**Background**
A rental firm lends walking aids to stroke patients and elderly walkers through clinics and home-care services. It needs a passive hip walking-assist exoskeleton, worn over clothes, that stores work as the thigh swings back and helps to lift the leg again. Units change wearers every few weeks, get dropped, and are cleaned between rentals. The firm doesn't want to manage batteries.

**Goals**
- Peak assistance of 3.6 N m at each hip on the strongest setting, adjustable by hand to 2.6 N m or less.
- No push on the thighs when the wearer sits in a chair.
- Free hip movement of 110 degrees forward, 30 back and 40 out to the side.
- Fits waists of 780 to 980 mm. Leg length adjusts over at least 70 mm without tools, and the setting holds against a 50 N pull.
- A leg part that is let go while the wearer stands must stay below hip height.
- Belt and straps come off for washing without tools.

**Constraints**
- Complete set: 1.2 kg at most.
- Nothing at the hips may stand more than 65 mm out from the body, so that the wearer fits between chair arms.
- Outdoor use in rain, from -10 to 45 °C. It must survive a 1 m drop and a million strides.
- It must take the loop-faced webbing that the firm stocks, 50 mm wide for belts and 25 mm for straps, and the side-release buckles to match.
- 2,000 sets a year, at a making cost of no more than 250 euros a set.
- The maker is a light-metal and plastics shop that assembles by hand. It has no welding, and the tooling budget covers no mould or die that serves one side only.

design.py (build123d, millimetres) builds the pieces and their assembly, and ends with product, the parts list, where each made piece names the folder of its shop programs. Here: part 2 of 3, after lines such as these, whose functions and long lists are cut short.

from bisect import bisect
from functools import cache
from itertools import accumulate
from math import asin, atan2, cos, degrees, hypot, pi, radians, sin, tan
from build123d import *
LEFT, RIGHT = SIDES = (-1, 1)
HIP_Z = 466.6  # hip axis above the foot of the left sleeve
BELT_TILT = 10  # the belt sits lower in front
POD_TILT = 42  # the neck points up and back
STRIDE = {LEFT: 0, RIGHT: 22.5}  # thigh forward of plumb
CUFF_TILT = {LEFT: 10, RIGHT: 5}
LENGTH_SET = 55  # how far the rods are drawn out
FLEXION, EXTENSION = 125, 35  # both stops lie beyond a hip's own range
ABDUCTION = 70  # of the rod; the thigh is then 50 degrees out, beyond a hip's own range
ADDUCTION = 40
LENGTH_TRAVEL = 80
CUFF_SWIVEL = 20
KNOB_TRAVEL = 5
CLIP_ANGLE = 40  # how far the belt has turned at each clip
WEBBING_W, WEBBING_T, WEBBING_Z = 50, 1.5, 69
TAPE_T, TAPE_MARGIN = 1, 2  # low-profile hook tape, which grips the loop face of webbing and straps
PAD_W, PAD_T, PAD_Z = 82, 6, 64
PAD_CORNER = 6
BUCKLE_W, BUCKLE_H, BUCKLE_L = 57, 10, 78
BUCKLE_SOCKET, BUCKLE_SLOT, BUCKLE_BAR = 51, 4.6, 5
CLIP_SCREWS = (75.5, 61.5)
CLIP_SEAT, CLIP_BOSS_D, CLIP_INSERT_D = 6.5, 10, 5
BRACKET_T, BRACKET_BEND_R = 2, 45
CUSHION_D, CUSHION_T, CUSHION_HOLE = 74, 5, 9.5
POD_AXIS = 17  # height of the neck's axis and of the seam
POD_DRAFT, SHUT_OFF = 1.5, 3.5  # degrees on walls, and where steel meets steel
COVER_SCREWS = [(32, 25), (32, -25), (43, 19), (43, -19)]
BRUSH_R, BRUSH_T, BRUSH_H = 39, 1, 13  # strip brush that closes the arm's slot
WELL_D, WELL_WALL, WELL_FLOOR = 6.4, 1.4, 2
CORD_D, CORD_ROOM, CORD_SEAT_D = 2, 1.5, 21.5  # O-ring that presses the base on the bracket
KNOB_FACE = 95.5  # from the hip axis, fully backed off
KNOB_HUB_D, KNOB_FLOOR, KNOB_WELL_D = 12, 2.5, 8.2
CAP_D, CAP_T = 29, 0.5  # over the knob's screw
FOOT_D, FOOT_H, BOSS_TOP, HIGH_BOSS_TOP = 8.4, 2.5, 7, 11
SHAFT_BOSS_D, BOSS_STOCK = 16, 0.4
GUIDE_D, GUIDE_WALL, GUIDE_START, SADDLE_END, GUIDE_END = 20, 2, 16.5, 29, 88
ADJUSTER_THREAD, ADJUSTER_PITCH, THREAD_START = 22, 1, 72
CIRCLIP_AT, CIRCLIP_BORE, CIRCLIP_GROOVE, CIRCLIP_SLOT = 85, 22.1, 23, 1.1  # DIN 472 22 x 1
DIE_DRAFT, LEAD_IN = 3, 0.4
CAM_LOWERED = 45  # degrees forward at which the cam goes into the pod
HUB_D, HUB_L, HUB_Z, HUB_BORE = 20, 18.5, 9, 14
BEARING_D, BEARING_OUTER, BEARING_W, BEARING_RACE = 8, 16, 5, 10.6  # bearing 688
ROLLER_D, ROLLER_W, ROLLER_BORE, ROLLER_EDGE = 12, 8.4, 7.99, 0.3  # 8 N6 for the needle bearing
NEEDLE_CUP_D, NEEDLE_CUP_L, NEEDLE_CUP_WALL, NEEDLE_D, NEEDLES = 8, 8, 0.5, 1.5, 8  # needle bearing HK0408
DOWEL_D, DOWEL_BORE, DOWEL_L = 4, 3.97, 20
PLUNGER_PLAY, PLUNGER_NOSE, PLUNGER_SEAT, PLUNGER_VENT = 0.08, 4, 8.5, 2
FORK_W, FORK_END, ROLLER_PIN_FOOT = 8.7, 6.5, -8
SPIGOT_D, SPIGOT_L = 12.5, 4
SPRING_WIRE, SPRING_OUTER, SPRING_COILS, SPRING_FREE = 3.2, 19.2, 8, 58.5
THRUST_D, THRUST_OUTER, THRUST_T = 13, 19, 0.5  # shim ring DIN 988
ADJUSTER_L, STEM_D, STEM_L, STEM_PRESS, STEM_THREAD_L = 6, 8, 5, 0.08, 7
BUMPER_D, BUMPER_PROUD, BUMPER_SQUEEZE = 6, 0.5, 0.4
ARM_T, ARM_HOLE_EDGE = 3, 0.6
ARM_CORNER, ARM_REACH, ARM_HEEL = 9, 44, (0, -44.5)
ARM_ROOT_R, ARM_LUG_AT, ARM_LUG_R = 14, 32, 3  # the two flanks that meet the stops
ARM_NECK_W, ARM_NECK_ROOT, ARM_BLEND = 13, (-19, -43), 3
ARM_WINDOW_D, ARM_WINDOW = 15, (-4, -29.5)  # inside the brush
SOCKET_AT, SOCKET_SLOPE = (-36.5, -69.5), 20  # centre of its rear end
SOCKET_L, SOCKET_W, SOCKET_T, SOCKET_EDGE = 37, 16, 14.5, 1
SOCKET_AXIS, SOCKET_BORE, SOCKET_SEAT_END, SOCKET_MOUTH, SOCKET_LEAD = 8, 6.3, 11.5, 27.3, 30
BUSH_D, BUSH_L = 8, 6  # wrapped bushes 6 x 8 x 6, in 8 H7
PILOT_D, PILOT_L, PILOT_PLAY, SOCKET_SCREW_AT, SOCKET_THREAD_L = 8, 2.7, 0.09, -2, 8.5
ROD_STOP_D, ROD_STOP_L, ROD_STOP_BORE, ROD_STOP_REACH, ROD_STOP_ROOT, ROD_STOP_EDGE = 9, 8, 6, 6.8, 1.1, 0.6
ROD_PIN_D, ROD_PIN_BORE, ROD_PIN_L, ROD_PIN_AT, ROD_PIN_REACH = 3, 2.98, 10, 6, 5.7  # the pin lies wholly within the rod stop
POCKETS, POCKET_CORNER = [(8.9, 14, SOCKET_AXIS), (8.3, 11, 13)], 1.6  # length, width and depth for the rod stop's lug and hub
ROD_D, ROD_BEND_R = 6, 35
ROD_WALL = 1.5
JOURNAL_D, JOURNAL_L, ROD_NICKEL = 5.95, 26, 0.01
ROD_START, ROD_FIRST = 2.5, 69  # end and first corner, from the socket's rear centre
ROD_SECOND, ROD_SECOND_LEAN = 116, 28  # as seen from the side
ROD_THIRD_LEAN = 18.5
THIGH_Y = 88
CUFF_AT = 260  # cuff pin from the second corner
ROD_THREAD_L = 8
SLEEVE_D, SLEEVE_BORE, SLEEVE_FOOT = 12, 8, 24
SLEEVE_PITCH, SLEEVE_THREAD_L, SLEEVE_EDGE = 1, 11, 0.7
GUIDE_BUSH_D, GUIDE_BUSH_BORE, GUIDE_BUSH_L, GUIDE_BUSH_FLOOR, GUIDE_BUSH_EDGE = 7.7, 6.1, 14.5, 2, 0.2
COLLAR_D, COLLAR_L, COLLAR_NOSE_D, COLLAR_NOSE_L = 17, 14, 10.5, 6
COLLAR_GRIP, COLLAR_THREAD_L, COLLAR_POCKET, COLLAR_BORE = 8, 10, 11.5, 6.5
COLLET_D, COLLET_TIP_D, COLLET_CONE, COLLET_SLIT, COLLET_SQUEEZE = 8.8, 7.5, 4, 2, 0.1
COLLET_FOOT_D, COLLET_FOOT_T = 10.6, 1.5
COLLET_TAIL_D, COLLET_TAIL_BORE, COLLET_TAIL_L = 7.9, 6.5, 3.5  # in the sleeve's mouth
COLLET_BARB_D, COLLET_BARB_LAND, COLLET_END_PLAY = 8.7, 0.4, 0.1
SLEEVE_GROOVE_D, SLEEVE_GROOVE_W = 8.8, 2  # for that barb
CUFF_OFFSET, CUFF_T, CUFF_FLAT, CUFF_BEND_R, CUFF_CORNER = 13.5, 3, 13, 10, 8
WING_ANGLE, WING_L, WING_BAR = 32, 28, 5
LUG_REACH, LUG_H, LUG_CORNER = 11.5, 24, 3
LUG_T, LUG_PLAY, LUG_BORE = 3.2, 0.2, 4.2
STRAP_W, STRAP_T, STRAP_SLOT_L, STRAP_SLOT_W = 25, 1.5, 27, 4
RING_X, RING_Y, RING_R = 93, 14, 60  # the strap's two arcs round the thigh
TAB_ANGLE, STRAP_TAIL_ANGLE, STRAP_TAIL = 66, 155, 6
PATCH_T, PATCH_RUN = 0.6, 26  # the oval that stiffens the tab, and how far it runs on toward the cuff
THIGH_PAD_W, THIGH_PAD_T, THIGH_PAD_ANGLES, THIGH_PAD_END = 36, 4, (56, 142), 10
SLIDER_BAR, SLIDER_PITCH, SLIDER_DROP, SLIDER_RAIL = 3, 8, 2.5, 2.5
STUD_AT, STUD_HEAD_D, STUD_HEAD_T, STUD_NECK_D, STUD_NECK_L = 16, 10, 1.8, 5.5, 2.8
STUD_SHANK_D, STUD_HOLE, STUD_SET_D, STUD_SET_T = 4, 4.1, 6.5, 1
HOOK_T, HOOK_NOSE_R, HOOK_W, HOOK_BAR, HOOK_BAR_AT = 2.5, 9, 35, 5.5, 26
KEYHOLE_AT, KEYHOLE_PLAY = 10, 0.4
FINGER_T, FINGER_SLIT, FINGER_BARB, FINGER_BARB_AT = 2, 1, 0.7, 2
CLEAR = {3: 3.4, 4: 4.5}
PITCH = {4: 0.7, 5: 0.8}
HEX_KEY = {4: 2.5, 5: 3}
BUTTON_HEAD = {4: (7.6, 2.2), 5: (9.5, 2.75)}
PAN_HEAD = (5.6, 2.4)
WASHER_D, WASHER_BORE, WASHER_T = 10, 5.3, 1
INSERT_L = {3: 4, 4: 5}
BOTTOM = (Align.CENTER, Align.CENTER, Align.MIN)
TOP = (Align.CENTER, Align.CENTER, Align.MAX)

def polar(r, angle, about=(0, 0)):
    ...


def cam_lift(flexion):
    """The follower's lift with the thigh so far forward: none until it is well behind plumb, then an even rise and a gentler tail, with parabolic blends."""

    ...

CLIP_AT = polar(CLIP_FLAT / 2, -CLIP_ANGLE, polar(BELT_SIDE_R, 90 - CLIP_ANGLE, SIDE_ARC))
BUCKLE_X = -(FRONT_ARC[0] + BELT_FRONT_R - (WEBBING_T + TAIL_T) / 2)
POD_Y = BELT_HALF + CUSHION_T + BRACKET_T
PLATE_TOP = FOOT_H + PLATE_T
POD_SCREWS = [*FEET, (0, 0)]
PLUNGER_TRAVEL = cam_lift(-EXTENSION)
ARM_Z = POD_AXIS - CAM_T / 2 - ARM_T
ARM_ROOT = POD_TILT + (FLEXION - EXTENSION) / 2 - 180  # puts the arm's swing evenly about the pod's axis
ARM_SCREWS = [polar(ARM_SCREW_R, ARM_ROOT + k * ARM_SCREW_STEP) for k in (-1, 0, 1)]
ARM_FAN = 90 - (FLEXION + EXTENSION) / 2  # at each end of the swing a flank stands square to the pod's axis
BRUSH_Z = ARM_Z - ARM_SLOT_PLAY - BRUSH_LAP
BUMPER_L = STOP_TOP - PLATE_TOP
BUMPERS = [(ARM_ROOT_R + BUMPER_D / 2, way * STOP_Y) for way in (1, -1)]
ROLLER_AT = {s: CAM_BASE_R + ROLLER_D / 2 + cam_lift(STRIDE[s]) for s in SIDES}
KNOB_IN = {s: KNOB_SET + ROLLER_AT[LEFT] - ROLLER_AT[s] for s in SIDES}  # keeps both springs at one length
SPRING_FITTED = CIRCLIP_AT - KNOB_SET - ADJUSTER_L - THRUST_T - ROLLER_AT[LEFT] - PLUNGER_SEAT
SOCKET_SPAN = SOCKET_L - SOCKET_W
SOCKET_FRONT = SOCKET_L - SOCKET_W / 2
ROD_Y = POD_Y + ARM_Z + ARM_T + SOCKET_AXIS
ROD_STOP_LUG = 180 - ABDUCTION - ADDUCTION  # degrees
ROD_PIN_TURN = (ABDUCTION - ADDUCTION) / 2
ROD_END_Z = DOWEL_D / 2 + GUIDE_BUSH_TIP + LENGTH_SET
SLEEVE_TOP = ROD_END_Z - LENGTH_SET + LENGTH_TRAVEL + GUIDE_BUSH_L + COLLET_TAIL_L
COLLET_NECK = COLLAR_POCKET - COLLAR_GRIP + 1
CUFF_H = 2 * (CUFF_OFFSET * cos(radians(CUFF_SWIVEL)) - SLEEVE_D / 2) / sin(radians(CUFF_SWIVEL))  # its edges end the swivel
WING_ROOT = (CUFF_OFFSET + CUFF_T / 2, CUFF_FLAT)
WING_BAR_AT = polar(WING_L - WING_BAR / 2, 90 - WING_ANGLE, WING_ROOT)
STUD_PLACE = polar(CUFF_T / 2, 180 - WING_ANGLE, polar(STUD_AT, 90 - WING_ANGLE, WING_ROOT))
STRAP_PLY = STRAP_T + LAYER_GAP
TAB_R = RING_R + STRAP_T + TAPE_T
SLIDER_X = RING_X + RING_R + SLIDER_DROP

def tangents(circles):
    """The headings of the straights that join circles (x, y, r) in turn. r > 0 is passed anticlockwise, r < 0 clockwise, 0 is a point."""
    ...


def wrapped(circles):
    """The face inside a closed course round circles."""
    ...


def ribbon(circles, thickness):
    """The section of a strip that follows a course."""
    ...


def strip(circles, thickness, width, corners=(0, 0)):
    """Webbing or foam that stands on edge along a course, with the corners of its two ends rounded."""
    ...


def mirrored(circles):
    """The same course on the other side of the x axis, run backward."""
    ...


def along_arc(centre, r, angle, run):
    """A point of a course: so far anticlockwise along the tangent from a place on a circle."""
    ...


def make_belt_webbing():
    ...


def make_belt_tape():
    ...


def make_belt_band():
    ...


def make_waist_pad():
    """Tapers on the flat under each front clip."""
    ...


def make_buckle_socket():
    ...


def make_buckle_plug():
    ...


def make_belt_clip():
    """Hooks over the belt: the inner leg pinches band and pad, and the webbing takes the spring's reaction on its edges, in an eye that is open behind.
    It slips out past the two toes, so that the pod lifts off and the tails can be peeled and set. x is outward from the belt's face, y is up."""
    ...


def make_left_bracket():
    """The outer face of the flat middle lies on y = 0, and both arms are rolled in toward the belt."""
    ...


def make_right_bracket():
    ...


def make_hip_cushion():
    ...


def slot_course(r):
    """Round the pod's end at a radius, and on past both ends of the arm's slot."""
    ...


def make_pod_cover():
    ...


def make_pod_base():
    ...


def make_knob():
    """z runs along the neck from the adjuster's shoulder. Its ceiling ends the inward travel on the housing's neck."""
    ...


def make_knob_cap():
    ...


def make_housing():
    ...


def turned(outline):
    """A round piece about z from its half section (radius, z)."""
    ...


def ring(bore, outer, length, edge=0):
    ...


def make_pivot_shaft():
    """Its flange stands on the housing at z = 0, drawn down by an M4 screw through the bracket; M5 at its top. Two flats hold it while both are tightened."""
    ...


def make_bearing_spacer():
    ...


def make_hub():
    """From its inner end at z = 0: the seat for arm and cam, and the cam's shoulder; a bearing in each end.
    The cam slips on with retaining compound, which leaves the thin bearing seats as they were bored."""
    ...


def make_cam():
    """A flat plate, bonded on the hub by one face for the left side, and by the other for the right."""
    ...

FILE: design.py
def plunger_blank():
    r, spigot, end = (GUIDE_D - PLUNGER_PLAY) / 2, SPIGOT_D / 2, PLUNGER_SEAT + SPIGOT_L
    return turned([(0, -PLUNGER_NOSE), (r - LEAD_IN, -PLUNGER_NOSE), (r, LEAD_IN - PLUNGER_NOSE), (r, PLUNGER_SEAT - LEAD_IN), (r - LEAD_IN, PLUNGER_SEAT),
                   (spigot, PLUNGER_SEAT), (spigot, end - 1), (spigot - 1, end), (0, end)])


@cache
def make_plunger():
    """A bronze fork. z runs along the guide from the roller's centre; the roller's pin lies along x."""
    blank = plunger_blank()
    with BuildPart() as plunger:
        add(blank)
        with Locations((0, 0, FORK_END)):
            Box(FORK_W, 2 * GUIDE_D, GUIDE_D, align=TOP, mode=Mode.SUBTRACT)
        with Locations(Plane((-ROLLER_PIN_FOOT, 0, 0), z_dir=(-1, 0, 0))):  # blind, so that the pin can't walk toward the bore
            Cylinder(DOWEL_BORE / 2, GUIDE_D, align=BOTTOM, mode=Mode.SUBTRACT)
            Cylinder(PLUNGER_VENT / 2, GUIDE_D, mode=Mode.SUBTRACT)
            Cone(PLUNGER_VENT / 2, DOWEL_BORE / 2 - 0.1, 1.05, align=TOP, mode=Mode.SUBTRACT)
    return plunger.part


def make_roller():
    """A hardened tyre; the needle bearing is pressed in from its top."""
    r, bore, edge = ROLLER_D / 2, ROLLER_BORE / 2, ROLLER_EDGE
    return turned([(bore, 0), (r - edge, 0), (r, edge), (r, ROLLER_W - edge), (r - edge, ROLLER_W), (bore + edge, ROLLER_W), (bore, ROLLER_W - edge)])


def make_spring():
    return ring(SPRING_OUTER - 2 * SPRING_WIRE, SPRING_OUTER, SPRING_FITTED)


def make_adjuster():
    """M22 x 1 plug with a spigot for the spring and a knurled stem, tapped M4, for the knob; its shoulder, at z = 0, stops on the circlip."""
    thread, spigot, stem, end = ADJUSTER_THREAD / 2, SPIGOT_D / 2, STEM_D / 2, -ADJUSTER_L - SPIGOT_L
    core, tapped = (4 - PITCH[4]) / 2, STEM_L - STEM_THREAD_L
    return turned([(0, end), (spigot - 1, end), (spigot, end + 1), (spigot, -ADJUSTER_L), (thread - 0.7, -ADJUSTER_L), (thread, 0.7 - ADJUSTER_L), (thread, -0.5),
                   (thread - 0.5, 0), (stem, 0), (stem, STEM_L - LEAD_IN), (stem - LEAD_IN, STEM_L), (2, STEM_L), (2, tapped), (core, tapped),
                   (core, tapped - 1.5), (0, tapped - 2.1)])


def make_bumper():
    with BuildPart() as bumper:
        Cylinder(BUMPER_D / 2, BUMPER_L, align=BOTTOM)
    return bumper.part


# Leg


SOCKET_PILOT, SOCKET_SCREW = (polar(run, 180 + SOCKET_SLOPE, SOCKET_AT) for run in (SOCKET_SPAN, SOCKET_SCREW_AT))


@cache
def arm_outline():
    def on_flank(way, run, r):
        heading = ARM_ROOT + way * ARM_FAN
        return (*polar(ARM_ROOT_R - r, heading + way * 90, polar(run, heading)), r)

    root = (0, 0, ARM_ROOT_R)
    with BuildSketch() as outline:
        add(wrapped([root, on_flank(-1, ARM_REACH, ARM_CORNER), (*ARM_HEEL, ARM_CORNER)]))
        add(wrapped([root, (*ARM_WINDOW, ARM_WINDOW_D / 2), on_flank(1, ARM_LUG_AT, ARM_LUG_R)]))
        add(wrapped([(*ARM_NECK_ROOT, ARM_NECK_W / 2), (*SOCKET_AT, ARM_NECK_W / 2)]))
        add(wrapped([(*SOCKET_AT, SOCKET_W / 2), (*SOCKET_PILOT, SOCKET_W / 2)]))
        rim = outline.wire()
        kinks = [v for v in rim.vertices() if len(pair := [e for e in rim.edges() if e.distance_to(v) < 1e-5]) == 2
                 and pair[0].tangent_at(v.center()).cross(pair[1].tangent_at(v.center())).length > 0.01]
        fillet(kinks, ARM_BLEND)
    return outline.face()


@cache
def make_arm():
    """A flat plate that serves either side: the hub locates it, and three screws drive the cam."""
    outline = arm_outline()
    with BuildPart() as arm:
        extrude(outline, amount=ARM_T / 2, both=True)
        Hole(HUB_D / 2)
        with Locations(SOCKET_PILOT):
            Hole(PILOT_D / 2)
        chamfer([wire.edge() for face in arm.faces().filter_by(Plane.XY) for wire in face.inner_wires()], ARM_HOLE_EDGE)
        with Locations(*ARM_SCREWS, SOCKET_SCREW):
            Hole(CLEAR[4] / 2)
        with Locations(ARM_WINDOW):
            Hole(ARM_WINDOW_D / 2)
    return arm.part


def slot_brush(side):
    """Hangs from the cover across the arm's slot."""
    arm = arm_outline().rotate(Axis.Z, -POD_TILT - STRIDE[side])
    with BuildPart() as brush:
        with BuildSketch(Plane.XY.offset(BRUSH_Z)):
            add(ribbon(slot_course(BRUSH_R - BRUSH_T / 2), BRUSH_T))
        extrude(amount=BRUSH_H)
        extrude(arm if side == LEFT else arm.mirror(Plane.XZ), amount=ARM_Z + ARM_T, dir=(0, 0, 1), mode=Mode.SUBTRACT)
    return brush.part


def make_left_brush():
    return slot_brush(LEFT)


def make_right_brush():
    return slot_brush(RIGHT)


@cache
def make_rod_socket():
    """Lies on the arm at z = 0, which covers its pocket; the rod turns in two bushes about x, for abduction."""
    with BuildPart() as socket:
        with BuildSketch():
            with Locations((SOCKET_SPAN / 2, 0)):
                SlotOverall(SOCKET_L, SOCKET_W)
        extrude(amount=SOCKET_T)
        fillet(socket.faces().sort_by(Axis.Z)[-1].edges(), SOCKET_EDGE)
        with Locations((SOCKET_SPAN, 0)):
            Cylinder((PILOT_D - PILOT_PLAY) / 2, PILOT_L, align=TOP)
        chamfer(socket.edges().sort_by(Axis.Z)[0], LEAD_IN)
        with BuildSketch(Plane.XY.offset(SOCKET_AXIS)):  # lead-in, seat and shoulder for the bushes
            bore, seat = SOCKET_BORE / 2, BUSH_D / 2
            Polygon((ROD_PIN_AT, 0), (SOCKET_FRONT, 0), (SOCKET_FRONT, seat + (SOCKET_FRONT - SOCKET_MOUTH) * tan(radians(SOCKET_LEAD))), (SOCKET_MOUTH, seat),
                    (SOCKET_SEAT_END, seat), (SOCKET_SEAT_END, bore), (ROD_PIN_AT, bore), align=None)
        revolve(axis=Axis((0, 0, SOCKET_AXIS), (1, 0, 0)), mode=Mode.SUBTRACT)
        for length, width, depth in POCKETS:  # the two ledges between them are the abduction stops
            with BuildSketch():
                with Locations((ROD_PIN_AT, 0)):
                    RectangleRounded(length, width, POCKET_CORNER)
            extrude(amount=depth, mode=Mode.SUBTRACT)
        with Locations((SOCKET_SCREW_AT, 0)):
            Cylinder(2, SOCKET_THREAD_L, align=BOTTOM, mode=Mode.SUBTRACT)  # M4
            Cylinder((4 - PITCH[4]) / 2, SOCKET_THREAD_L + 2, align=BOTTOM, mode=Mode.SUBTRACT)
    return socket.part


@cache
def rod_stop_outline():
    with BuildSketch() as outline:
        Polygon((0, 0), *[polar(2 * ROD_STOP_REACH, way * ROD_STOP_LUG / 2) for way in (-1, 1)], align=None)
        Circle(ROD_STOP_REACH, mode=Mode.INTERSECT)
        Circle(ROD_STOP_D / 2)
        fillet([outline.vertices().sort_by_distance(polar(ROD_STOP_D / 2, way * ROD_STOP_LUG / 2))[0] for way in (-1, 1)], ROD_STOP_ROOT)
    return outline.face()


def make_rod_stop():
    """Pinned on the rod's end, about z: it keeps the rod in the socket, and the flanks of its lug land flat on the socket's ledges."""
    outline = rod_stop_outline()
    with BuildPart() as stop:
        extrude(outline, amount=ROD_STOP_L / 2, both=True)
        chamfer([edge for face in stop.faces().filter_by(Plane.XY) for edge in face.edges()], ROD_STOP_EDGE)
        Hole(ROD_STOP_BORE / 2)
        Cylinder(ROD_PIN_BORE / 2, 4 * ROD_STOP_REACH, rotation=(0, 90, 0), mode=Mode.SUBTRACT)
    return stop.part


def rod_corners(side):
    """The rod's start, its two corners and its end, from the hip axis with the thigh plumb."""
    start, first = (polar(run, 180 + SOCKET_SLOPE, SOCKET_AT) for run in (ROD_START, ROD_FIRST))
    second = polar(ROD_SECOND, -90 - ROD_SECOND_LEAN, first)
    end = polar(CUFF_AT - ROD_END_Z, -90 + ROD_THIRD_LEAN, second)
    return [Vector(x, side * y, z) for (x, z), y in zip((start, first, second, end), (ROD_Y, ROD_Y, THIGH_Y, THIGH_Y))]


def socket_place(side):
    (x, z), (dx, dz) = SOCKET_AT, polar(-1, SOCKET_SLOPE)
    return Plane((x, side * (ROD_Y - SOCKET_AXIS), z), (dx, 0, dz), (0, side, 0)).location


def rod_pin_place(side):
    """On the rod's axis, with z along the cross pin toward the arm."""
    return socket_place(side) * Pos(ROD_PIN_AT, 0, SOCKET_AXIS) * Rot(180 + side * ROD_PIN_TURN, 0, 0)


@cache
def make_left_rod():
    corners = rod_corners(LEFT)
    with BuildPart() as rod:
        with BuildLine() as path:
            FilletPolyline(corners, radius=ROD_BEND_R)
        with BuildSketch(Plane(corners[0], z_dir=corners[1] - corners[0])):
            Circle(ROD_D / 2)
            Circle(ROD_D / 2 - ROD_WALL, mode=Mode.SUBTRACT)
        sweep(path=path.wire())
        with BuildSketch(Plane(corners[0], z_dir=corners[1] - corners[0])):
            Circle(ROD_D)
            Circle(JOURNAL_D / 2, mode=Mode.SUBTRACT)
        extrude(amount=JOURNAL_L, mode=Mode.SUBTRACT)
        chamfer([rod.faces().filter_by(GeomType.PLANE).sort_by_distance(corners[k])[0].outer_wire().edge() for k in (0, -1)], LEAD_IN)
        with Locations(rod_pin_place(LEFT)):
            Cylinder(ROD_PIN_BORE / 2, 2 * ROD_D, mode=Mode.SUBTRACT)
        with Locations(Plane(corners[3], z_dir=corners[2] - corners[3])):
            Cylinder(2, ROD_THREAD_L, align=BOTTOM, mode=Mode.SUBTRACT)  # M4
            Cylinder((4 - PITCH[4]) / 2, ROD_THREAD_L + 2, align=BOTTOM, mode=Mode.SUBTRACT)
    return rod.part


def make_right_rod():
    left = make_left_rod()
    with BuildPart() as rod:
        mirror(left, about=Plane.XZ)
    return rod.part


def make_guide_bush():
    """Caps the rod's end at z = 0, and stops on the collet."""
    r, bore, hole, floor = GUIDE_BUSH_D / 2, GUIDE_BUSH_BORE / 2, CLEAR[4] / 2, -GUIDE_BUSH_FLOOR
    return turned([(hole, floor), (r - GUIDE_BUSH_EDGE, floor), (r, floor + GUIDE_BUSH_EDGE), (r, GUIDE_BUSH_L), (bore, GUIDE_BUSH_L), (bore, 0), (hole, 0)])


def make_sleeve():
    """Tube with M12 x 1 at its top, and a groove inside for the collet's barb."""
    r, bore = SLEEVE_D / 2, SLEEVE_BORE / 2
    tube = turned([(bore, -SLEEVE_FOOT), (r - LEAD_IN, -SLEEVE_FOOT), (r, LEAD_IN - SLEEVE_FOOT), (r, SLEEVE_TOP - SLEEVE_EDGE), (r - SLEEVE_EDGE, SLEEVE_TOP), (bore, SLEEVE_TOP)])
    with BuildPart() as sleeve:
        add(tube)
        with Locations((0, 0, SLEEVE_TOP - COLLET_TAIL_L)):
            Cylinder(SLEEVE_GROOVE_D / 2, SLEEVE_GROOVE_W, align=BOTTOM, mode=Mode.SUBTRACT)
        Cylinder(DOWEL_BORE / 2, 2 * SLEEVE_D, rotation=(90, 0, 0), mode=Mode.SUBTRACT)
    return sleeve.part


def collet_bore():
    """As (radius, z), from the tip, which clings to the rod, to the end of the tail, which has room to give as it snaps in."""
    tip, tail = (ROD_D - COLLET_SQUEEZE) / 2, COLLET_TAIL_BORE / 2
    return [(tip, COLLET_NECK + COLLET_CONE), (tip + COLLET_SQUEEZE, COLLET_FOOT_T), (tail - 0.05, 0), (tail, -COLLET_TAIL_L)]


def make_collet():
    """A slit cone of hard polyurethane, for its grip, that stands on the sleeve's end; the collar closes it on the rod.
    Its barbed tail snaps into the sleeve, so that the rod can't draw it up into the loosened collar."""
    foot, tail, barb, top = COLLET_FOOT_D / 2, COLLET_TAIL_D / 2, COLLET_BARB_D / 2, COLLET_NECK + COLLET_CONE
    end, catch = -COLLET_TAIL_L, SLEEVE_GROOVE_W - COLLET_TAIL_L - COLLET_END_PLAY
    cone = turned([(tail, end), (barb, catch - COLLET_BARB_LAND), (barb, catch), (tail, catch), (tail, 0), (foot, 0), (foot - 0.05, COLLET_FOOT_T),
                   (COLLET_D / 2, COLLET_FOOT_T), (COLLET_D / 2 - 0.05, COLLET_NECK), (COLLET_TIP_D / 2, top), *collet_bore()])
    with BuildPart() as collet:
        add(cone)
        with BuildSketch(Plane.XY.offset(end)):
            Trapezoid(COLLET_SLIT, COLLET_D, 90 + SHUT_OFF / 2, rotation=-90, align=(Align.CENTER, Align.MIN))
        extrude(amount=top - end, mode=Mode.SUBTRACT)
    return collet.part


COLLAR_TAPER = (COLLET_D - 0.1 - COLLET_TIP_D) / 2 / COLLET_CONE
COLLAR_CONE = [(COLLET_TIP_D / 2 + COLLAR_TAPER * (COLLET_CONE + 1), COLLAR_POCKET),
               (COLLAR_BORE / 2, COLLAR_POCKET + 1 + COLLET_CONE + (COLLET_TIP_D - COLLAR_BORE) / 2 / COLLAR_TAPER)]


def make_collar():
    """Knurled nut, M12 x 1, with a cone in its nose; z = 0 is its mouth."""
    r, nose, thread, top = COLLAR_D / 2, COLLAR_NOSE_D / 2, SLEEVE_D / 2, COLLAR_L + COLLAR_NOSE_L
    core = thread - SLEEVE_PITCH / 2
    return turned([(thread, 0), (r - 0.5, 0), (r, 0.5), (r, COLLAR_L - 1), (r - 1, COLLAR_L), (nose, COLLAR_L), (nose, top - 1), (nose - 1, top), (COLLAR_BORE / 2, top),
                   *reversed(COLLAR_CONE), (core, COLLAR_POCKET), (core, COLLAR_THREAD_L), (thread, COLLAR_THREAD_L)])


def cuff_course(length):
    """The middle of the cuff plate: a flat, and a wing swept back on each side."""
    bend = (WING_ROOT[0] + CUFF_BEND_R, CUFF_FLAT - CUFF_BEND_R * tan(radians(WING_ANGLE / 2)), -CUFF_BEND_R)
    half = [bend, (*polar(length, 90 - WING_ANGLE, WING_ROOT), 0)]
    return mirrored(half) + half


def stud_place():
    """On the wing's outer face, with x along the wing and z outward."""
    return Plane(STUD_PLACE, polar(1, 90 - WING_ANGLE), polar(1, 180 - WING_ANGLE)).location


@cache
def cuff_blank():
    """The cuff plate as moulded."""
    half, gap, lean = polar(WING_L, 90 - WING_ANGLE, WING_ROOT)[1], SLEEVE_D / 2 + LUG_PLAY, 0.36
    with BuildPart() as lug:
        with BuildSketch(Plane.XZ):
            upper = [(CUFF_OFFSET + 1, LUG_H / 2, 0.5), (LUG_CORNER - LUG_REACH, LUG_H / 2 - LUG_CORNER, LUG_CORNER)]
            add(wrapped(upper + mirrored(upper)))
        extrude(amount=-2 * SLEEVE_D)
        with BuildSketch():
            Polygon((-LUG_REACH - 1, gap + lean / 2), (WING_ROOT[0] + 1, gap - lean / 2), (WING_ROOT[0] + 1, gap + LUG_T + lean), (-LUG_REACH - 1, gap + LUG_T), align=None)
        extrude(amount=CUFF_H, both=True, mode=Mode.INTERSECT)
    with BuildPart() as plate:
        extrude(ribbon(cuff_course(WING_L + 5), CUFF_T), amount=CUFF_H, both=True)
        with BuildSketch(Plane.YZ):
            RectangleRounded(2 * half, CUFF_H, CUFF_CORNER)
            with Locations((-half + (WING_BAR + STRAP_SLOT_W / 2 + 1) * cos(radians(WING_ANGLE)), 0)):
                RectangleRounded(STRAP_SLOT_W, STRAP_SLOT_L, 1, mode=Mode.SUBTRACT)
        extrude(amount=RING_X, mode=Mode.INTERSECT)
        add(lug.part)
        mirror(lug.part, about=Plane.XZ)
        Cylinder(LUG_BORE / 2, 2 * SLEEVE_D, rotation=(90, 0, 0), mode=Mode.SUBTRACT)
    return plate.part


def make_cuff_plate():
    blank = cuff_blank()
    with BuildPart() as plate:
        add(blank)
        with Locations(stud_place()):
            Hole(STUD_HOLE / 2, CUFF_T + 1)
    return plate.part


def stud_outline():
    """Shank, neck and head of the stud, from the cuff plate's inner face."""
    head, top = STUD_HEAD_D / 2, STUD_NECK_L + STUD_HEAD_T
    return [(STUD_SHANK_D / 2, -CUFF_T), (STUD_SHANK_D / 2, 0), (STUD_NECK_D / 2, 0), (STUD_NECK_D / 2, STUD_NECK_L),
            (head, STUD_NECK_L), (head, top - 0.8), (head - 1.5, top), (0, top)]


def make_cuff_stud():
    """Its tail is riveted over behind the cuff plate."""
    tail = -CUFF_T - STUD_SET_T
    return turned([(0, tail), (STUD_SET_D / 2 - 1.2, tail), (STUD_SET_D / 2, -CUFF_T - 0.3), (STUD_SET_D / 2, -CUFF_T), *stud_outline()])


@cache
def make_strap_hook():
    """Goes over the stud by its wide hole, and clicks past two sprung fingers as the strap pulls."""
    end, corner, wide, seat = HOOK_BAR_AT + HOOK_BAR / 2, 3, (STUD_HEAD_D + KEYHOLE_PLAY) / 2, (STUD_NECK_D + KEYHOLE_PLAY) / 2
    half, round_hole = [(end - corner, HOOK_W / 2 - corner, corner), (KEYHOLE_AT + 5, HOOK_W / 2 - 8, 8)], wide + FINGER_T + FINGER_SLIT / 2
    slit = [(FINGER_SLIT / 2, 0, 0), (FINGER_SLIT / 2 + 2, seat + 0.5, -2), (KEYHOLE_AT, 0, -round_hole), (*polar(1, -20, polar(round_hole, 70, (KEYHOLE_AT, 0))), 0)]
    barb = [(FINGER_SLIT, seat), (FINGER_BARB_AT, STUD_NECK_D / 2 - FINGER_BARB), (KEYHOLE_AT / 2, seat)]
    with BuildPart() as hook:
        with BuildSketch():
            add(wrapped([*half, (0, 0, HOOK_NOSE_R), *mirrored(half)]))
            with Locations((KEYHOLE_AT / 2, 0)):
                SlotCenterToCenter(KEYHOLE_AT, 2 * seat, mode=Mode.SUBTRACT)
            with Locations((KEYHOLE_AT, 0)):
                Circle(wide, mode=Mode.SUBTRACT)
            for corners in (barb, [(x, -y) for x, y in reversed(barb)]):
                Polygon(*corners, align=None)
            add([ribbon(slit, FINGER_SLIT), ribbon(mirrored(slit), FINGER_SLIT)], mode=Mode.SUBTRACT)
            with Locations((end - HOOK_BAR - STRAP_SLOT_W / 2, 0)):
                RectangleRounded(STRAP_SLOT_W, STRAP_SLOT_L, 1, mode=Mode.SUBTRACT)
        extrude(amount=HOOK_T)
    return hook.part


SLOT_BAR = (WING_BAR_AT[0], -WING_BAR_AT[1], -hypot(WING_BAR / 2 + CUFF_T / 2 * tan(radians(WING_ANGLE)), CUFF_T / 2) - STRAP_T / 2)

def tab_course(r, back, forward):
    """Along the tab, at a radius: from so far beyond its curve to so far toward the cuff."""
    centre = (RING_X, -RING_Y)
    leaves = tangents([(*centre, -TAB_R), SLOT_BAR])[0] + 90
    return [along_arc(centre, r, 180 + TAB_ANGLE, back), (*centre, -r), along_arc(centre, r, leaves, -forward)]


def strap_course():
    """From the tab, through the cuff's slot, round the thigh, through the hook and back through the slider."""
    outer, loop = RING_R + STRAP_PLY, SLIDER_BAR / 2 + STRAP_T / 2

    def weave(over, under):
        bar = (RING_X + RING_R + STRAP_PLY + loop, -SLIDER_PITCH, -under)
        return [bar, (SLIDER_X, 0, over), *mirrored([bar])]

    hook = (*tuple((stud_place() * Pos(HOOK_BAR_AT, 0, HOOK_T / 2)).position)[:2], -hypot(HOOK_BAR, HOOK_T) / 2 - STRAP_T / 2)
    inside = [(RING_X, -RING_Y, RING_R), *weave(loop, loop + STRAP_PLY), (RING_X, RING_Y, RING_R)]
    outside = [(x, y, -r) for x, y, r in reversed([(RING_X, -RING_Y, outer), *weave(loop + STRAP_PLY, loop), (RING_X, RING_Y, outer)])]
    tail = along_arc((RING_X, -RING_Y), outer, 180 + STRAP_TAIL_ANGLE, -STRAP_TAIL)
    return [*tab_course(TAB_R, STRAP_W / 2 + 1, 0)[:2], SLOT_BAR, *inside, hook, *outside, tail]


def thigh_pad_course():
    r = RING_R - (STRAP_T + THIGH_PAD_T) / 2
    front, back = (polar(way * THIGH_PAD_END, 90 - a, polar(r, 180 - a, (RING_X, RING_Y))) for way, a in zip((-1, 1), THIGH_PAD_ANGLES))
    return [(*back, 0), (RING_X, RING_Y, r), (*front, 0)]


STRAP = (strap_course(), STRAP_T, STRAP_W, (STRAP_W / 2 - 0.5, 0))
PATCH_W = STRAP_W - 2 * TAPE_MARGIN
STRAP_TAPE, TAB_PATCH = ((tab_course(TAB_R + way * (STRAP_T + t) / 2, PATCH_W / 2 + 1, PATCH_RUN), t, PATCH_W, (PATCH_W / 2 - 0.5,) * 2) for way, t in ((-1, TAPE_T), (1, PATCH_T)))
THIGH_PAD = (thigh_pad_course(), THIGH_PAD_T, THIGH_PAD_W, (PAD_CORNER, PAD_CORNER))


def make_thigh_strap():
    return strip(*STRAP)


def make_strap_tape():
    return strip(*STRAP_TAPE)


def make_tab_patch():
    return strip(*TAB_PATCH)


def make_thigh_pad():
    return strip(*THIGH_PAD)


def make_strap_slider():
    """Tri-glide for 25 mm webbing, about its middle bar."""
    bars = [(0, 0), *[(STRAP_PLY + (SLIDER_BAR + STRAP_T) / 2 - SLIDER_DROP, way * SLIDER_PITCH) for way in (-1, 1)]]
    with BuildPart() as slider:
        with BuildSketch(Plane.XY.offset(STRAP_SLOT_L / 2)):
            add(wrapped([(*bar, SLIDER_BAR / 2 + 1) for bar in bars]))
        extrude(amount=SLIDER_RAIL)
        mirror(about=Plane.XY)
        with Locations(*bars):
            Cylinder(SLIDER_BAR / 2, STRAP_SLOT_L)
    return slider.part


# Standard parts


def screw(d, length, head, recess):
    """The face that bears lies at z = 0. head: its half section, from the shank up to the axis."""
    blank = turned([(0, -length), (0.4 * d, -length), (d / 2, 0.1 * d - length), *head])
    with BuildPart() as part:
        add(blank)
        with BuildSketch(Plane.XY.offset(head[-1][1])):
            if recess == "hexagon":
                RegularPolygon(HEX_KEY[d] / 2, 6, major_radius=False)
            else:
                with PolarLocations(0, 2, angular_range=180):
                    Rectangle(d, 0.25 * d)
        extrude(amount=-0.4 * d, mode=Mode.SUBTRACT)
    return part.part


def make_button_screw(d, length):
    across, high = BUTTON_HEAD[d]
    return screw(d, length, [(d / 2, 0), (across / 2, 0), (across / 2, 0.15 * high), (0.4 * across, 0.6 * high), (0.21 * across, high), (0, high)], "hexagon")


def make_pan_screw(length):
    across, high = PAN_HEAD
    return screw(3, length, [(1.5, 0), (across / 2, 0), (across / 2, 0.6 * high), (0.33 * across, high), (0, high)], "cross")


def make_insert(d):
    return turned([(d / 2, -INSERT_L[d]), (d / 2 + 0.5, -INSERT_L[d]), (d / 2 + 0.5, 0), (d / 2, 0)])


def make_dowel(d, length):
    """Its lead is at z = 0."""
    return turned([(0, 0), (0.457 * d, 0), (d / 2, 0.16 * d), (d / 2, length - 0.2), (d / 2 - 0.2, length), (0, length)])


def make_needle_cup():
    with BuildPart() as cup:
        Cylinder(NEEDLE_CUP_D / 2, NEEDLE_CUP_L)
        fillet(cup.edges().filter_by(GeomType.CIRCLE), 0.8 * NEEDLE_CUP_WALL)
        Cylinder(NEEDLE_CUP_D / 2 - NEEDLE_CUP_WALL, NEEDLE_CUP_L - 2 * NEEDLE_CUP_WALL, mode=Mode.SUBTRACT)
        Cylinder(DOWEL_D / 2 + 0.2 * NEEDLE_D, NEEDLE_CUP_L, mode=Mode.SUBTRACT)  # the lips keep the cage in
    return cup.part


def make_needles():
    middle, room = (DOWEL_D + NEEDLE_D) / 2, NEEDLE_CUP_L - 2 * NEEDLE_CUP_WALL
    with BuildPart() as needles:
        Cylinder(middle + 0.25 * NEEDLE_D, room - 0.2)  # the cage
        Cylinder(middle - 0.2 * NEEDLE_D, room, mode=Mode.SUBTRACT)
        with PolarLocations(middle, NEEDLES):
            Cylinder(NEEDLE_D / 2 - 0.01, room - 0.4 * NEEDLE_D - 0.6)
    return needles.part


def make_rod_bush():
    r, bore, lead, edge = BUSH_D / 2, ROD_D / 2, 0.6, 0.2
    sleeve = turned([(bore, edge), (bore + edge, 0), (r - edge, 0), (r, lead), (r, BUSH_L - lead), (r - edge, BUSH_L), (bore + edge, BUSH_L), (bore, BUSH_L - edge)])
    with BuildPart() as bush:
        add(sleeve)
        with Locations((-r, 0)):
            Box(BUSH_D, 0.16, 3 * BUSH_L, mode=Mode.SUBTRACT)  # its joint, which lies away from the load
    return bush.part


def make_o_ring():
    with BuildPart() as o_ring:
        Torus((SHAFT_BOSS_D + CORD_D) / 2, CORD_D / 2)
    return o_ring.part


def make_circlip():
    outer, lug, width, hole, gap = CIRCLIP_GROOVE / 2, 4.2, 2.5, 2, 5.1
    reach, across = outer - lug + hole, gap / 2 + hole
    angle = asin(across / reach)
    with BuildPart() as circlip:
        with BuildSketch() as flat:
            Circle(outer + width)
            with Locations((0, -0.2 * width)):
                Circle(outer - 0.8 * width, mode=Mode.SUBTRACT)
            with Locations(Rot(0, 0, degrees(angle)) * Pos(-gap / 4, -outer)):
                Rectangle(2 * hole + gap / 2, 2 * lug)
            mirror(about=Plane.YZ)
            Circle(outer, mode=Mode.INTERSECT)
            Rectangle(gap, 2 * outer, align=(Align.CENTER, Align.MAX), mode=Mode.SUBTRACT)
            fillet(flat.vertices(), 0.2 * width)
            with Locations(*[(way * across, -reach * cos(angle)) for way in (-1, 1)]):
                Circle(hole / 2, mode=Mode.SUBTRACT)
        extrude(amount=1)
    return circlip.part


# Places: in each pair the left copy comes first

WAIST = Pos(0, 0, HIP_Z) * Rot(0, -BELT_TILT, 0)
BUCKLE = WAIST * Plane((BUCKLE_X + BUCKLE_H / 2, BUCKLE_SOCKET - BUCKLE_L / 2, WEBBING_Z), (0, 1, 0), (-1, 0, 0)).location
FRONT, BACK = -1, 1
POD = {s: Plane((0, s * POD_Y, HIP_Z), Vector(1, 0, tan(radians(POD_TILT))), (0, s, 0)).location for s in SIDES}
THIGH = {s: Pos(0, 0, HIP_Z) * Rot(0, STRIDE[s], 0) for s in SIDES}
SOCKET = {s: THIGH[s] * socket_place(s) for s in SIDES}
SLEEVE = {s: THIGH[s] * Pos(rod_corners(s)[3]) * Rot(0, -ROD_THIRD_LEAN, 0) * Pos(0, 0, -ROD_END_Z) for s in SIDES}
CUFF = {s: SLEEVE[s] * Rot(0, CUFF_TILT[s], 0) for s in SIDES}
FLIP = Rot(180, 0, 0)


def clip_place(side, end):
    x, y = polar(1, 90 - CLIP_ANGLE)
    return WAIST * Plane((end * CLIP_AT[0], side * CLIP_AT[1], 0), (end * x, side * y, 0), (side * y, -end * x, 0)).location


def clip_screw_places(side, end, out):
    return [clip_place(side, end) * Pos(out, z, 0) * Rot(0, 90, 0) for z in CLIP_SCREWS]


def on_neck(side, x):
    """So far along the pod's neck, with z outward along it and x toward the bracket."""
    return POD[side] * Pos(x, 0, POD_AXIS) * Rot(0, 90, 0)


def on_hub(side, z):
    """On the hip axis, so far out from the bracket, turned with the thigh."""
    return THIGH[side] * Pos(0, side * (POD_Y + z), 0) * Rot(90, 0, 0)


def point(place, *local):
    return list((place * Pos(*local) if local else place).position)


def way(place, *local):
    return list((place * Pos(*local)).position - place.position)


if __name__ == "__main__":
    bearing_seats, bush_seats = (HUB_Z, HUB_Z + HUB_L - BEARING_W), (SOCKET_SEAT_END, SOCKET_MOUTH - BUSH_L)
    clip, cushion, housing, shaft, spacer = make_belt_clip(), make_hip_cushion(), make_housing(), make_pivot_shaft(), make_bearing_spacer()
    base, cover, knob, cam, arm, plunger = make_pod_base(), make_pod_cover(), make_knob(), make_cam(), make_arm(), make_plunger()
    roller, spring, adjuster, bumper, circlip = make_roller(), make_spring(), make_adjuster(), make_bumper(), make_circlip()
    socket, bush, sleeve, collet, collar = make_rod_socket(), make_guide_bush(), make_sleeve(), make_collet(), make_collar()
    cuff, stud, hook, strap, pad, slider = make_cuff_plate(), make_cuff_stud(), make_strap_hook(), make_thigh_strap(), make_thigh_pad(), make_strap_slider()
    inner_ring, outer_ring = ring(BEARING_D, BEARING_RACE, BEARING_W), ring(BEARING_RACE + 0.3, BEARING_OUTER, BEARING_W, 0.3)
    washer, thrust_washer = ring(WASHER_BORE, WASHER_D, WASHER_T), ring(THRUST_D + 0.06, THRUST_OUTER, THRUST_T)
    clip_screw, pod_screw, cover_screw = make_button_screw(4, 8), make_button_screw(4, 8), make_pan_screw(6)
    button_screw, socket_screw, shaft_screw = make_button_screw(4, 8), make_button_screw(4, 10), make_button_screw(5, 8)
    clip_insert, cover_insert, o_ring, cap = make_insert(4), make_insert(3), make_o_ring(), make_knob_cap()
    dowel, rod_pin, rod_stop, rod_bush = make_dowel(DOWEL_D, DOWEL_L), make_dowel(ROD_PIN_D, ROD_PIN_L), make_rod_stop(), make_rod_bush()
    hub, needle_cup, needles = make_hub(), make_needle_cup(), make_needles()
    belt_tape, strap_tape, patch = make_belt_tape(), make_strap_tape(), make_tab_patch()

    assembly = Compound(children=[
        WAIST * Pos(0, 0, PAD_Z) * make_waist_pad(),  # Waist pad-1
        WAIST * Pos(0, 0, WEBBING_Z) * make_belt_band(),  # Belt band-1
        WAIST * Pos(0, 0, WEBBING_Z) * make_belt_webbing(),  # Belt webbing-1
        *[WAIST * Pos(0, 0, WEBBING_Z) * Rot(90 - 90 * s, 0, 0) * belt_tape for s in SIDES],  # Belt tape
        BUCKLE * make_buckle_socket(),  # Buckle socket-1
        BUCKLE * make_buckle_plug(),  # Buckle plug-1
        WAIST * Pos(0, -POD_Y, 0) * make_left_bracket(),  # Left bracket-1
        WAIST * Pos(0, POD_Y, 0) * make_right_bracket(),  # Right bracket-1
        *[clip_place(s, end) * clip for s in SIDES for end in (FRONT, BACK)],  # Belt clip
        *[at * clip_insert for s in SIDES for end in (FRONT, BACK) for at in clip_screw_places(s, end, CLIP_SEAT)],  # Clip insert
        *[at * clip_screw for s in SIDES for at in clip_screw_places(s, FRONT, CLIP_SEAT + BRACKET_T)],  # Front clip screw
        *[at * clip_screw for s in SIDES for at in clip_screw_places(s, BACK, CLIP_SEAT + BRACKET_T)],  # Rear clip screw
        *[POD[s] * Pos(0, 0, -BRACKET_T - CUSHION_T) * cushion for s in SIDES],  # Hip cushion
        *[POD[s] * Pos(*at, -BRACKET_T) * FLIP * pod_screw for s in SIDES for at in POD_SCREWS],  # Pod screw
        *[POD[s] * base for s in SIDES],  # Pod base
        *[POD[s] * Pos(0, 0, FOOT_H - CORD_ROOM / 2) * o_ring for s in SIDES],  # Base ring
        *[POD[s] * cover for s in SIDES],  # Pod cover
        POD[LEFT] * make_left_brush(),  # Left brush-1
        POD[RIGHT] * make_right_brush(),  # Right brush-1
        *[POD[s] * Pos(*at, POD_AXIS) * FLIP * cover_insert for s in SIDES for at in COVER_SCREWS],  # Cover insert
        *[POD[s] * Pos(*at, POD_AXIS - WELL_FLOOR) * FLIP * cover_screw for s in SIDES for at in COVER_SCREWS],  # Cover screw
        *[POD[s] * housing for s in SIDES],  # Housing
        *[POD[s] * Pos(0, 0, BOSS_TOP) * shaft for s in SIDES],  # Pivot shaft
        *[POD[s] * Pos(*at, PLATE_TOP) * bumper for s in SIDES for at in BUMPERS],  # Bumper
        *[POD[s] * Pos(0, 0, z) * inner_ring for s in SIDES for z in bearing_seats],  # Bearing inner ring
        *[POD[s] * Pos(0, 0, z) * outer_ring for s in SIDES for z in bearing_seats],  # Bearing outer ring
        *[POD[s] * Pos(0, 0, HUB_Z + BEARING_W) * spacer for s in SIDES],  # Bearing spacer
        *[POD[s] * Pos(0, 0, HUB_Z + HUB_L) * washer for s in SIDES],  # Shaft washer
        *[POD[s] * Pos(0, 0, HUB_Z + HUB_L + WASHER_T) * shaft_screw for s in SIDES],  # Shaft screw
        *[POD[s] * Pos(0, 0, HUB_Z) * hub for s in SIDES],  # Hub
        *[on_hub(s, POD_AXIS) * cam for s in SIDES],  # Cam
        *[on_hub(s, ARM_Z + ARM_T / 2) * arm for s in SIDES],  # Arm
        *[on_hub(s, ARM_Z) * Pos(*at) * Rot(90 - 90 * s, 0, 0) * button_screw for s in SIDES for at in ARM_SCREWS],  # Arm screw
        *[on_neck(s, ROLLER_AT[s]) * plunger for s in SIDES],  # Plunger
        *[POD[s] * Pos(ROLLER_AT[s], 0, POD_AXIS - ROLLER_W / 2) * roller for s in SIDES],  # Roller
        *[POD[s] * Pos(ROLLER_AT[s], 0, POD_AXIS) * needle_cup for s in SIDES],  # Needle cup
        *[POD[s] * Pos(ROLLER_AT[s], 0, POD_AXIS) * needles for s in SIDES],  # Needle cage
        *[POD[s] * Pos(ROLLER_AT[s], 0, POD_AXIS + ROLLER_PIN_FOOT) * dowel for s in SIDES],  # Roller pin
        *[on_neck(s, ROLLER_AT[s] + PLUNGER_SEAT) * spring for s in SIDES],  # Spring
        *[on_neck(s, CIRCLIP_AT - KNOB_IN[s] - ADJUSTER_L - THRUST_T) * thrust_washer for s in SIDES],  # Thrust washer
        *[on_neck(s, CIRCLIP_AT - KNOB_IN[s]) * adjuster for s in SIDES],  # Adjuster
        *[on_neck(s, CIRCLIP_AT) * circlip for s in SIDES],  # Circlip
        *[on_neck(s, CIRCLIP_AT - KNOB_IN[s]) * knob for s in SIDES],  # Knob
        *[on_neck(s, CIRCLIP_AT - KNOB_IN[s] + STEM_L + KNOB_FLOOR) * button_screw for s in SIDES],  # Knob screw
        *[on_neck(s, KNOB_FACE - KNOB_IN[s] - CAP_T) * cap for s in SIDES],  # Knob cap
        *[SOCKET[s] * socket for s in SIDES],  # Rod socket
        *[SOCKET[s] * Pos(SOCKET_SCREW_AT, 0, -ARM_T) * FLIP * socket_screw for s in SIDES],  # Socket screw
        *[SOCKET[s] * Pos(x, 0, SOCKET_AXIS) * Rot(0, 90, 0) * rod_bush for s in SIDES for x in bush_seats],  # Rod bush
        THIGH[LEFT] * make_left_rod(),  # Left rod-1
        THIGH[RIGHT] * make_right_rod(),  # Right rod-1
        *[THIGH[s] * rod_pin_place(s) * Rot(0, -90, 0) * rod_stop for s in SIDES],  # Rod stop
        *[THIGH[s] * rod_pin_place(s) * Pos(0, 0, ROD_PIN_REACH - ROD_PIN_L) * rod_pin for s in SIDES],  # Rod pin
        *[SLEEVE[s] * Pos(0, 0, ROD_END_Z) * bush for s in SIDES],  # Guide bush
        *[SLEEVE[s] * Pos(0, 0, ROD_END_Z - GUIDE_BUSH_FLOOR) * FLIP * button_screw for s in SIDES],  # Bush screw
        *[SLEEVE[s] * sleeve for s in SIDES],  # Sleeve
        *[SLEEVE[s] * Pos(0, 0, SLEEVE_TOP) * collet for s in SIDES],  # Collet
        *[SLEEVE[s] * Pos(0, 0, SLEEVE_TOP - COLLAR_GRIP) * collar for s in SIDES],  # Collar
        *[SLEEVE[s] * Rot(90, 0, 0) * Pos(0, 0, -DOWEL_L / 2) * dowel for s in SIDES],  # Cuff pin
        *[CUFF[s] * cuff for s in SIDES],  # Cuff plate
        *[CUFF[s] * stud_place() * stud for s in SIDES],  # Cuff stud
        *[CUFF[s] * stud_place() * hook for s in SIDES],  # Strap hook
        *[CUFF[s] * strap for s in SIDES],  # Thigh strap
        *[CUFF[s] * strap_tape for s in SIDES],  # Strap tape
        *[CUFF[s] * patch for s in SIDES],  # Tab patch
        *[CUFF[s] * Rot(90 + 90 * s, 0, 0) * pad for s in SIDES],  # Thigh pad
        *[CUFF[s] * Pos(SLIDER_X, 0, 0) * slider for s in SIDES],  # Strap slider
    ])

    NAME = {LEFT: "left", RIGHT: "right"}

    def one(side, piece):
        return f"{NAME[side].title()} {piece.lower()}-1" if piece in ("Bracket", "Brush", "Rod") else f"{piece}-{1 + (side > 0)}"

    def some(side, piece, count):
        return [f"{piece}-{k + 1 + count * (side > 0)}" for k in range(count)]

    def each(side, *pieces):
        return [one(side, piece) for piece in pieces]

    def made(folder, material, finish, **more):
        return {"folder": folder, "material": material, "finish": finish, **more}

    def thread(male, d, pitch, start, end):
        return {"male": male, "d": d, "pitch": pitch, "from": list(start), "to": list(end)}

    def side_bodies(s):
        n = NAME[s]
        return {
            f"{n} arm": each(s, "Hub", "Cam", "Arm", "Rod socket", "Socket screw") + some(s, "Arm screw", 3) + some(s, "Bearing outer ring", 2) + some(s, "Rod bush", 2),
            f"{n} plunger": each(s, "Plunger", "Roller pin", "Needle cage"),
            f"{n} roller": each(s, "Roller", "Needle cup"),
            f"{n} knob": each(s, "Adjuster", "Knob", "Knob screw", "Knob cap", "Thrust washer"),  # the washer slips between spring and adjuster
            f"{n} rod": each(s, "Rod", "Rod stop", "Rod pin", "Guide bush", "Bush screw"),
            f"{n} sleeve": each(s, "Sleeve", "Collet", "Cuff pin"),
            f"{n} collar": each(s, "Collar"),
            f"{n} cuff": each(s, "Cuff plate", "Cuff stud", "Strap hook", "Thigh strap", "Strap tape", "Tab patch",
                              "Thigh pad", "Strap slider")}

    def side_joins(s):
        pairs = [("Hip cushion", "Bracket", "glue"), ("Brush", "Pod cover", "glue"), ("Cam", "Hub", "glue"), ("Needle cup", "Roller", "press"),
                 ("Roller pin", "Plunger", "press"), ("Collet", "Sleeve", "snap"),
                 ("Knob", "Adjuster", "press"), ("Knob cap", "Knob", "glue"), ("Circlip", "Housing", "snap"), ("Rod pin", "Rod", "press"),
                 ("Rod pin", "Rod stop", "press"), ("Cuff pin", "Sleeve", "press"), ("Cuff stud", "Cuff plate", "stake"), ("Strap hook", "Cuff stud", "snap"),
                 ("Thigh pad", "Thigh strap", "sew"), ("Strap tape", "Thigh strap", "sew"), ("Tab patch", "Thigh strap", "sew"),
                 ("Thigh strap", "Cuff plate", "tie"),  # wound round the slot's bar, and closed on itself by the hook tape
                 ("Thigh strap", "Strap hook", "tie"), ("Thigh strap", "Strap slider", "tie")]  # wound round the hook's bar, and locked by the slider's three
        clips = some(s, "Belt clip", 2)  # hooked on the webbing, whose edges lie behind their toes; their inner legs keep their place along the belt
        return [
            *[[one(s, a), one(s, b), how] for a, b, how in pairs],
            [one(s, "Belt tape"), "Belt webbing-1", "sew"],
            *[[insert, clips[k // 2], "press"] for k, insert in enumerate(some(s, "Clip insert", 4))],  # knurled, and melted in
            *[[insert, one(s, "Pod cover"), "press"] for insert in some(s, "Cover insert", 4)],  # knurled, and melted in
            *[[bumper, one(s, "Housing"), "press"] for bumper in some(s, "Bumper", 2)],
            *[[bush, one(s, "Rod socket"), "press"] for bush in some(s, "Rod bush", 2)],
            *[[ring, one(s, "Hub"), "press"] for ring in some(s, "Bearing outer ring", 2)]]

    def side_joints(s):
        """Knob and length are set by hand. Abduction and cuff swing freely, and the hip is sprung forward."""
        n, neck, down = NAME[s], way(POD[s], 1, 0, 0), way(SLEEVE[s], 0, 0, -1)
        lift, turns = cam_lift(STRIDE[s]), 360 / ADJUSTER_PITCH
        thigh = "load"  # the wearer's thigh moves and holds these joints
        return [
            {"name": f"{n} hip", "type": "hinge", "on": "waist", "moves": f"{n} arm", "at": point(on_hub(s, POD_AXIS)), "axis": [0, 1, 0],
             "range": [-EXTENSION - STRIDE[s], FLEXION - STRIDE[s]], "holds_by": thigh},
            {"name": f"{n} plunger", "type": "slide", "on": "waist", "moves": f"{n} plunger", "at": point(on_neck(s, ROLLER_AT[s])), "axis": neck,
             "range": [-lift, PLUNGER_TRAVEL - lift]},
            {"name": f"{n} knob", "type": "screw", "on": "waist", "moves": f"{n} knob", "at": point(on_neck(s, CIRCLIP_AT)), "axis": way(POD[s], -1, 0, 0),
             "pitch": ADJUSTER_PITCH, "range": [-KNOB_IN[s] * turns, (KNOB_TRAVEL - KNOB_IN[s]) * turns], "holds_by": each(s, "Adjuster", "Housing")},
            {"name": f"{n} abduction", "type": "hinge", "on": f"{n} arm", "moves": f"{n} rod", "at": point(SOCKET[s], ROD_PIN_AT, 0, SOCKET_AXIS),
             "axis": way(SOCKET[s], -s, 0, 0), "range": [-ADDUCTION, ABDUCTION], "holds_by": thigh,
             "after": {f"{NAME[-s]} hip": -30 * s}},  # to cross the legs, the wearer sets them a stride apart
            {"name": f"{n} length", "type": "slide", "on": f"{n} rod", "moves": f"{n} sleeve", "at": point(SLEEVE[s], 0, 0, SLEEVE_TOP), "axis": down,
             "range": [-LENGTH_SET, LENGTH_TRAVEL - LENGTH_SET], "holds_by": each(s, "Collet", "Rod"), "after": {f"{n} collar": 180}},
            {"name": f"{n} collar", "type": "screw", "on": f"{n} sleeve", "moves": f"{n} collar", "at": point(SLEEVE[s], 0, 0, SLEEVE_TOP),
             "axis": way(SLEEVE[s], 0, 0, 1), "pitch": SLEEVE_PITCH, "range": [0, 360 * (COLLAR_GRIP + 1) / SLEEVE_PITCH], "comes_out": True,
             "holds_by": each(s, "Collar", "Collet")},
            {"name": f"{n} cuff", "type": "hinge", "on": f"{n} sleeve", "moves": f"{n} cuff", "at": point(SLEEVE[s]), "axis": [0, 1, 0],
             "range": [-CUFF_SWIVEL - CUFF_TILT[s], CUFF_SWIVEL - CUFF_TILT[s]], "holds_by": thigh},
            {"name": f"{n} roller", "type": "hinge", "on": f"{n} plunger", "moves": f"{n} roller", "at": point(on_neck(s, ROLLER_AT[s])),
             "axis": [0, 1, 0]}]

    def side_stops(s):
        hip, _, knob, abduction, length, _, cuff, _ = side_joints(s)
        ends = [(hip, *[[one(s, "Arm"), bumper] for bumper in some(s, "Bumper", 2)[::s]]),
                (knob, each(s, "Adjuster", "Circlip"), each(s, "Knob", "Housing")),
                (abduction, *[each(s, "Rod stop", "Rod socket")] * 2),
                (length, each(s, "Cuff pin", "Bush screw"), each(s, "Collet", "Guide bush")),
                (cuff, *[each(s, "Cuff plate", "Sleeve")] * 2)]
        return [{"joint": joint["name"], "at": at, "between": pair} for joint, *pairs in ends for at, pair in zip(joint["range"], pairs)]

    def rod_tolerances(s):
        """The ground journal, before plating, and the drawn tube where the collet grips it."""
        start, first, second, end = rod_corners(s)
        journal = start + (first - start).normalized() * JOURNAL_L / 2
        return {"features": [{"at": list(journal), "d": JOURNAL_D, "size": "h7"}, {"at": list((second + end) / 2), "d": ROD_D, "size": "h9"}]}

    def put(copies, direction=None, travel=30, **more):
        return {"put": [copies] if isinstance(copies, str) else copies, **({"from": direction, "travel": travel} if direction else {}), **more}

    def side_order(s):
        n, out, inward, neck = NAME[s], [0, s, 0], [0, -s, 0], way(POD[s], 1, 0, 0)
        down, clips = way(SLEEVE[s], 0, 0, -1), some(s, "Belt clip", 2)
        inner, outer, inserts = some(s, "Bearing inner ring", 2), some(s, "Bearing outer ring", 2), some(s, "Clip insert", 4)
        faces = [way(clip_place(s, end), 1, 0, 0) for end in (FRONT, BACK)]
        return [
            {"group": f"{n} cam", "steps": [
                put(one(s, "Hub")), put(one(s, "Cam"), inward, 15), put([inner[0], outer[0]], inward, 10), put(one(s, "Bearing spacer"), out, 18),
                put([inner[1], outer[1]], out, 10), put(one(s, "Arm"), inward, 10), put(some(s, "Arm screw", 3), inward, 12)]},
            {"group": f"{n} roller", "steps": [put(one(s, "Roller")), put(each(s, "Needle cup", "Needle cage"), out, 12)]},
            {"group": f"{n} plunger", "steps": [put(one(s, "Plunger")), put(f"@{n} roller", way(POD[s], -1, 0, 0), 15), put(one(s, "Roller pin"), out, 25)]},
            {"group": f"{n} cover", "steps": [put(one(s, "Pod cover")), put(some(s, "Cover insert", 4), inward, 10), put(one(s, "Brush"), inward, 10)]},
            {"group": f"{n} pod", "steps": [
                put(one(s, "Housing")), put(f"@{n} plunger", way(POD[s], -1, 0, 0), 65), put(some(s, "Bumper", 2), out, 15), put(one(s, "Pivot shaft"), out, 30),
                put(f"@{n} cam", out, 30, turn={"at": point(on_hub(s, 0)), "axis": [0, 1, 0], "angle": CAM_LOWERED - STRIDE[s]}),
                put(one(s, "Shaft washer"), out, 10), put(one(s, "Shaft screw"), out, 12),
                put(one(s, "Spring"), neck, 60), put(one(s, "Thrust washer"), neck, 25), put(one(s, "Adjuster"), neck, 25), put(one(s, "Circlip"), neck, 15),
                put(one(s, "Base ring"), inward, 8), put(one(s, "Pod base"), inward, 25), put(f"@{n} cover", out, 25), put(some(s, "Cover screw", 4), inward, 25),
                put(one(s, "Knob"), neck, 20), put(one(s, "Knob screw"), neck, 15), put(one(s, "Knob cap"), neck, 5)]},
            {"group": f"{n} cuff", "steps": [put(one(s, "Cuff plate")), put(one(s, "Cuff stud"), way(CUFF[s] * stud_place(), 0, 0, 1), 10)]},
            {"group": f"{n} sleeve", "steps": [put(one(s, "Sleeve")), put(f"@{n} cuff", way(CUFF[s], 1, 0, 0), 20), put(one(s, "Cuff pin"), [0, -1, 0], 25)]},
            {"group": f"{n} collar", "steps": [put(one(s, "Collar")), put(one(s, "Collet"), down, 18)]},
            {"group": f"{n} socket", "steps": [
                put(one(s, "Rod socket")), *[put(bush, way(SOCKET[s], 1, 0, 0), 20) for bush in some(s, "Rod bush", 2)], put(one(s, "Rod stop"), inward, 18)]},
            {"group": f"{n} leg", "steps": [
                put(one(s, "Rod")), put(f"@{n} socket", way(SOCKET[s], -1, 0, 0), 32), put(one(s, "Rod pin"), way(THIGH[s] * rod_pin_place(s), 0, 0, 1), 15),
                put(f"@{n} collar", down, 65), put(one(s, "Guide bush"), down, 20), put(one(s, "Bush screw"), down, 12), put(f"@{n} sleeve", down, 55),
                put(one(s, "Strap hook"), path=[way(CUFF[s] * stud_place(), -KEYHOLE_AT, 0, 0), way(CUFF[s] * stud_place(), 0, 0, 10)]),
                put(one(s, "Thigh strap"), in_place="threaded"), put(one(s, "Strap slider"), along=one(s, "Thigh strap")),
                put(one(s, "Strap tape"), way(CUFF[s], 0, 0, -1), 30), put(one(s, "Tab patch"), way(CUFF[s], 0, -1, 0), 10),
                put(one(s, "Thigh pad"), way(CUFF[s], 0, s, 0), 20)]},  # these three are sewn on while the strap lies flat
            *[{"group": f"{n} clip {k + 1}", "steps": [put(clip), put(inserts[2 * k:2 * k + 2], faces[k], 8)]} for k, clip in enumerate(clips)],
            {"group": f"{n} unit", "steps": [
                put(one(s, "Bracket")), put(f"@{n} pod", out, 20), put(some(s, "Pod screw", 5), inward, 14), put(one(s, "Hip cushion"), inward, 10),
                *[put(f"@{n} clip {k + 1}", [-v for v in face], 10) for k, face in enumerate(faces)],
                put(some(s, "Front clip screw", 2), faces[0], 10), put(some(s, "Rear clip screw", 2), faces[1], 10),
                put(f"@{n} leg", out, 12), put(one(s, "Socket screw"), inward, 14)]}]

    def stride(left, right, seconds, **more):
        return {"move": {"left hip": left - STRIDE[LEFT], "right hip": right - STRIDE[RIGHT], **{k.replace("_", " "): v for k, v in more.items()}}, "seconds": seconds}

    BLACK_ANODISED, POD_BLACK, STRAP_BLACK = "#2a2a2e anodised aluminium", "#2e2e31 plastic", "#18181c fabric"
    BLACK_ZINC, BLACK_NICKEL, PHOSPHATED = "#222226 steel, black zinc", "#222226 steel, black nickel", "#4a4a4e steel, phosphated and oiled"
    NEEDLE_UNIT = {"bought": "drawn cup needle bearing HK0408, 4 x 8 x 8", "finish": "bright steel"}
    BUCKLE_UNIT = {"bought": "side-release buckle 50 mm, acetal, black", "material": "pom", "finish": "black plastic"}
    DOWEL = {"material": "hardened steel, 60 HRC", "finish": "ground steel"}

    # The aid is passive: it has no motor, supply, board or cable.
    # Every screw has a nylon locking patch. Cam, needles, guide, spring, adjuster and rod stop run in a grease that doesn't attack PC-ABS.
    # So do the collar's thread and cone; the collet's bore and the rod stay dry.
    product = {
        "name": "Passive hip walking-assist exoskeleton",
        "yearly": 2000,
        "pieces": {
            "Waist pad": made("waist_pad", "foam", STRAP_BLACK),  # all three foams are bought faced with mesh
            "Belt band": made("belt_band", "fabric", STRAP_BLACK),
            "Belt webbing": made("belt_webbing", "fabric", "#202024 fabric"),
            "Belt tape": made("belt_tape", "fabric", STRAP_BLACK),
            "Buckle socket": {**BUCKLE_UNIT, "grams": 12.2},
            "Buckle plug": {**BUCKLE_UNIT, "grams": 10.8},
            "Left bracket": made("left_bracket", "aluminium 5052-H32", BLACK_ANODISED),
            "Right bracket": made("right_bracket", "aluminium 5052-H32", BLACK_ANODISED),
            "Belt clip": made("belt_clip", "PA6-GF30", "#38383c plastic"),
            "Clip insert": {"bought": "INSERT M4x5"},
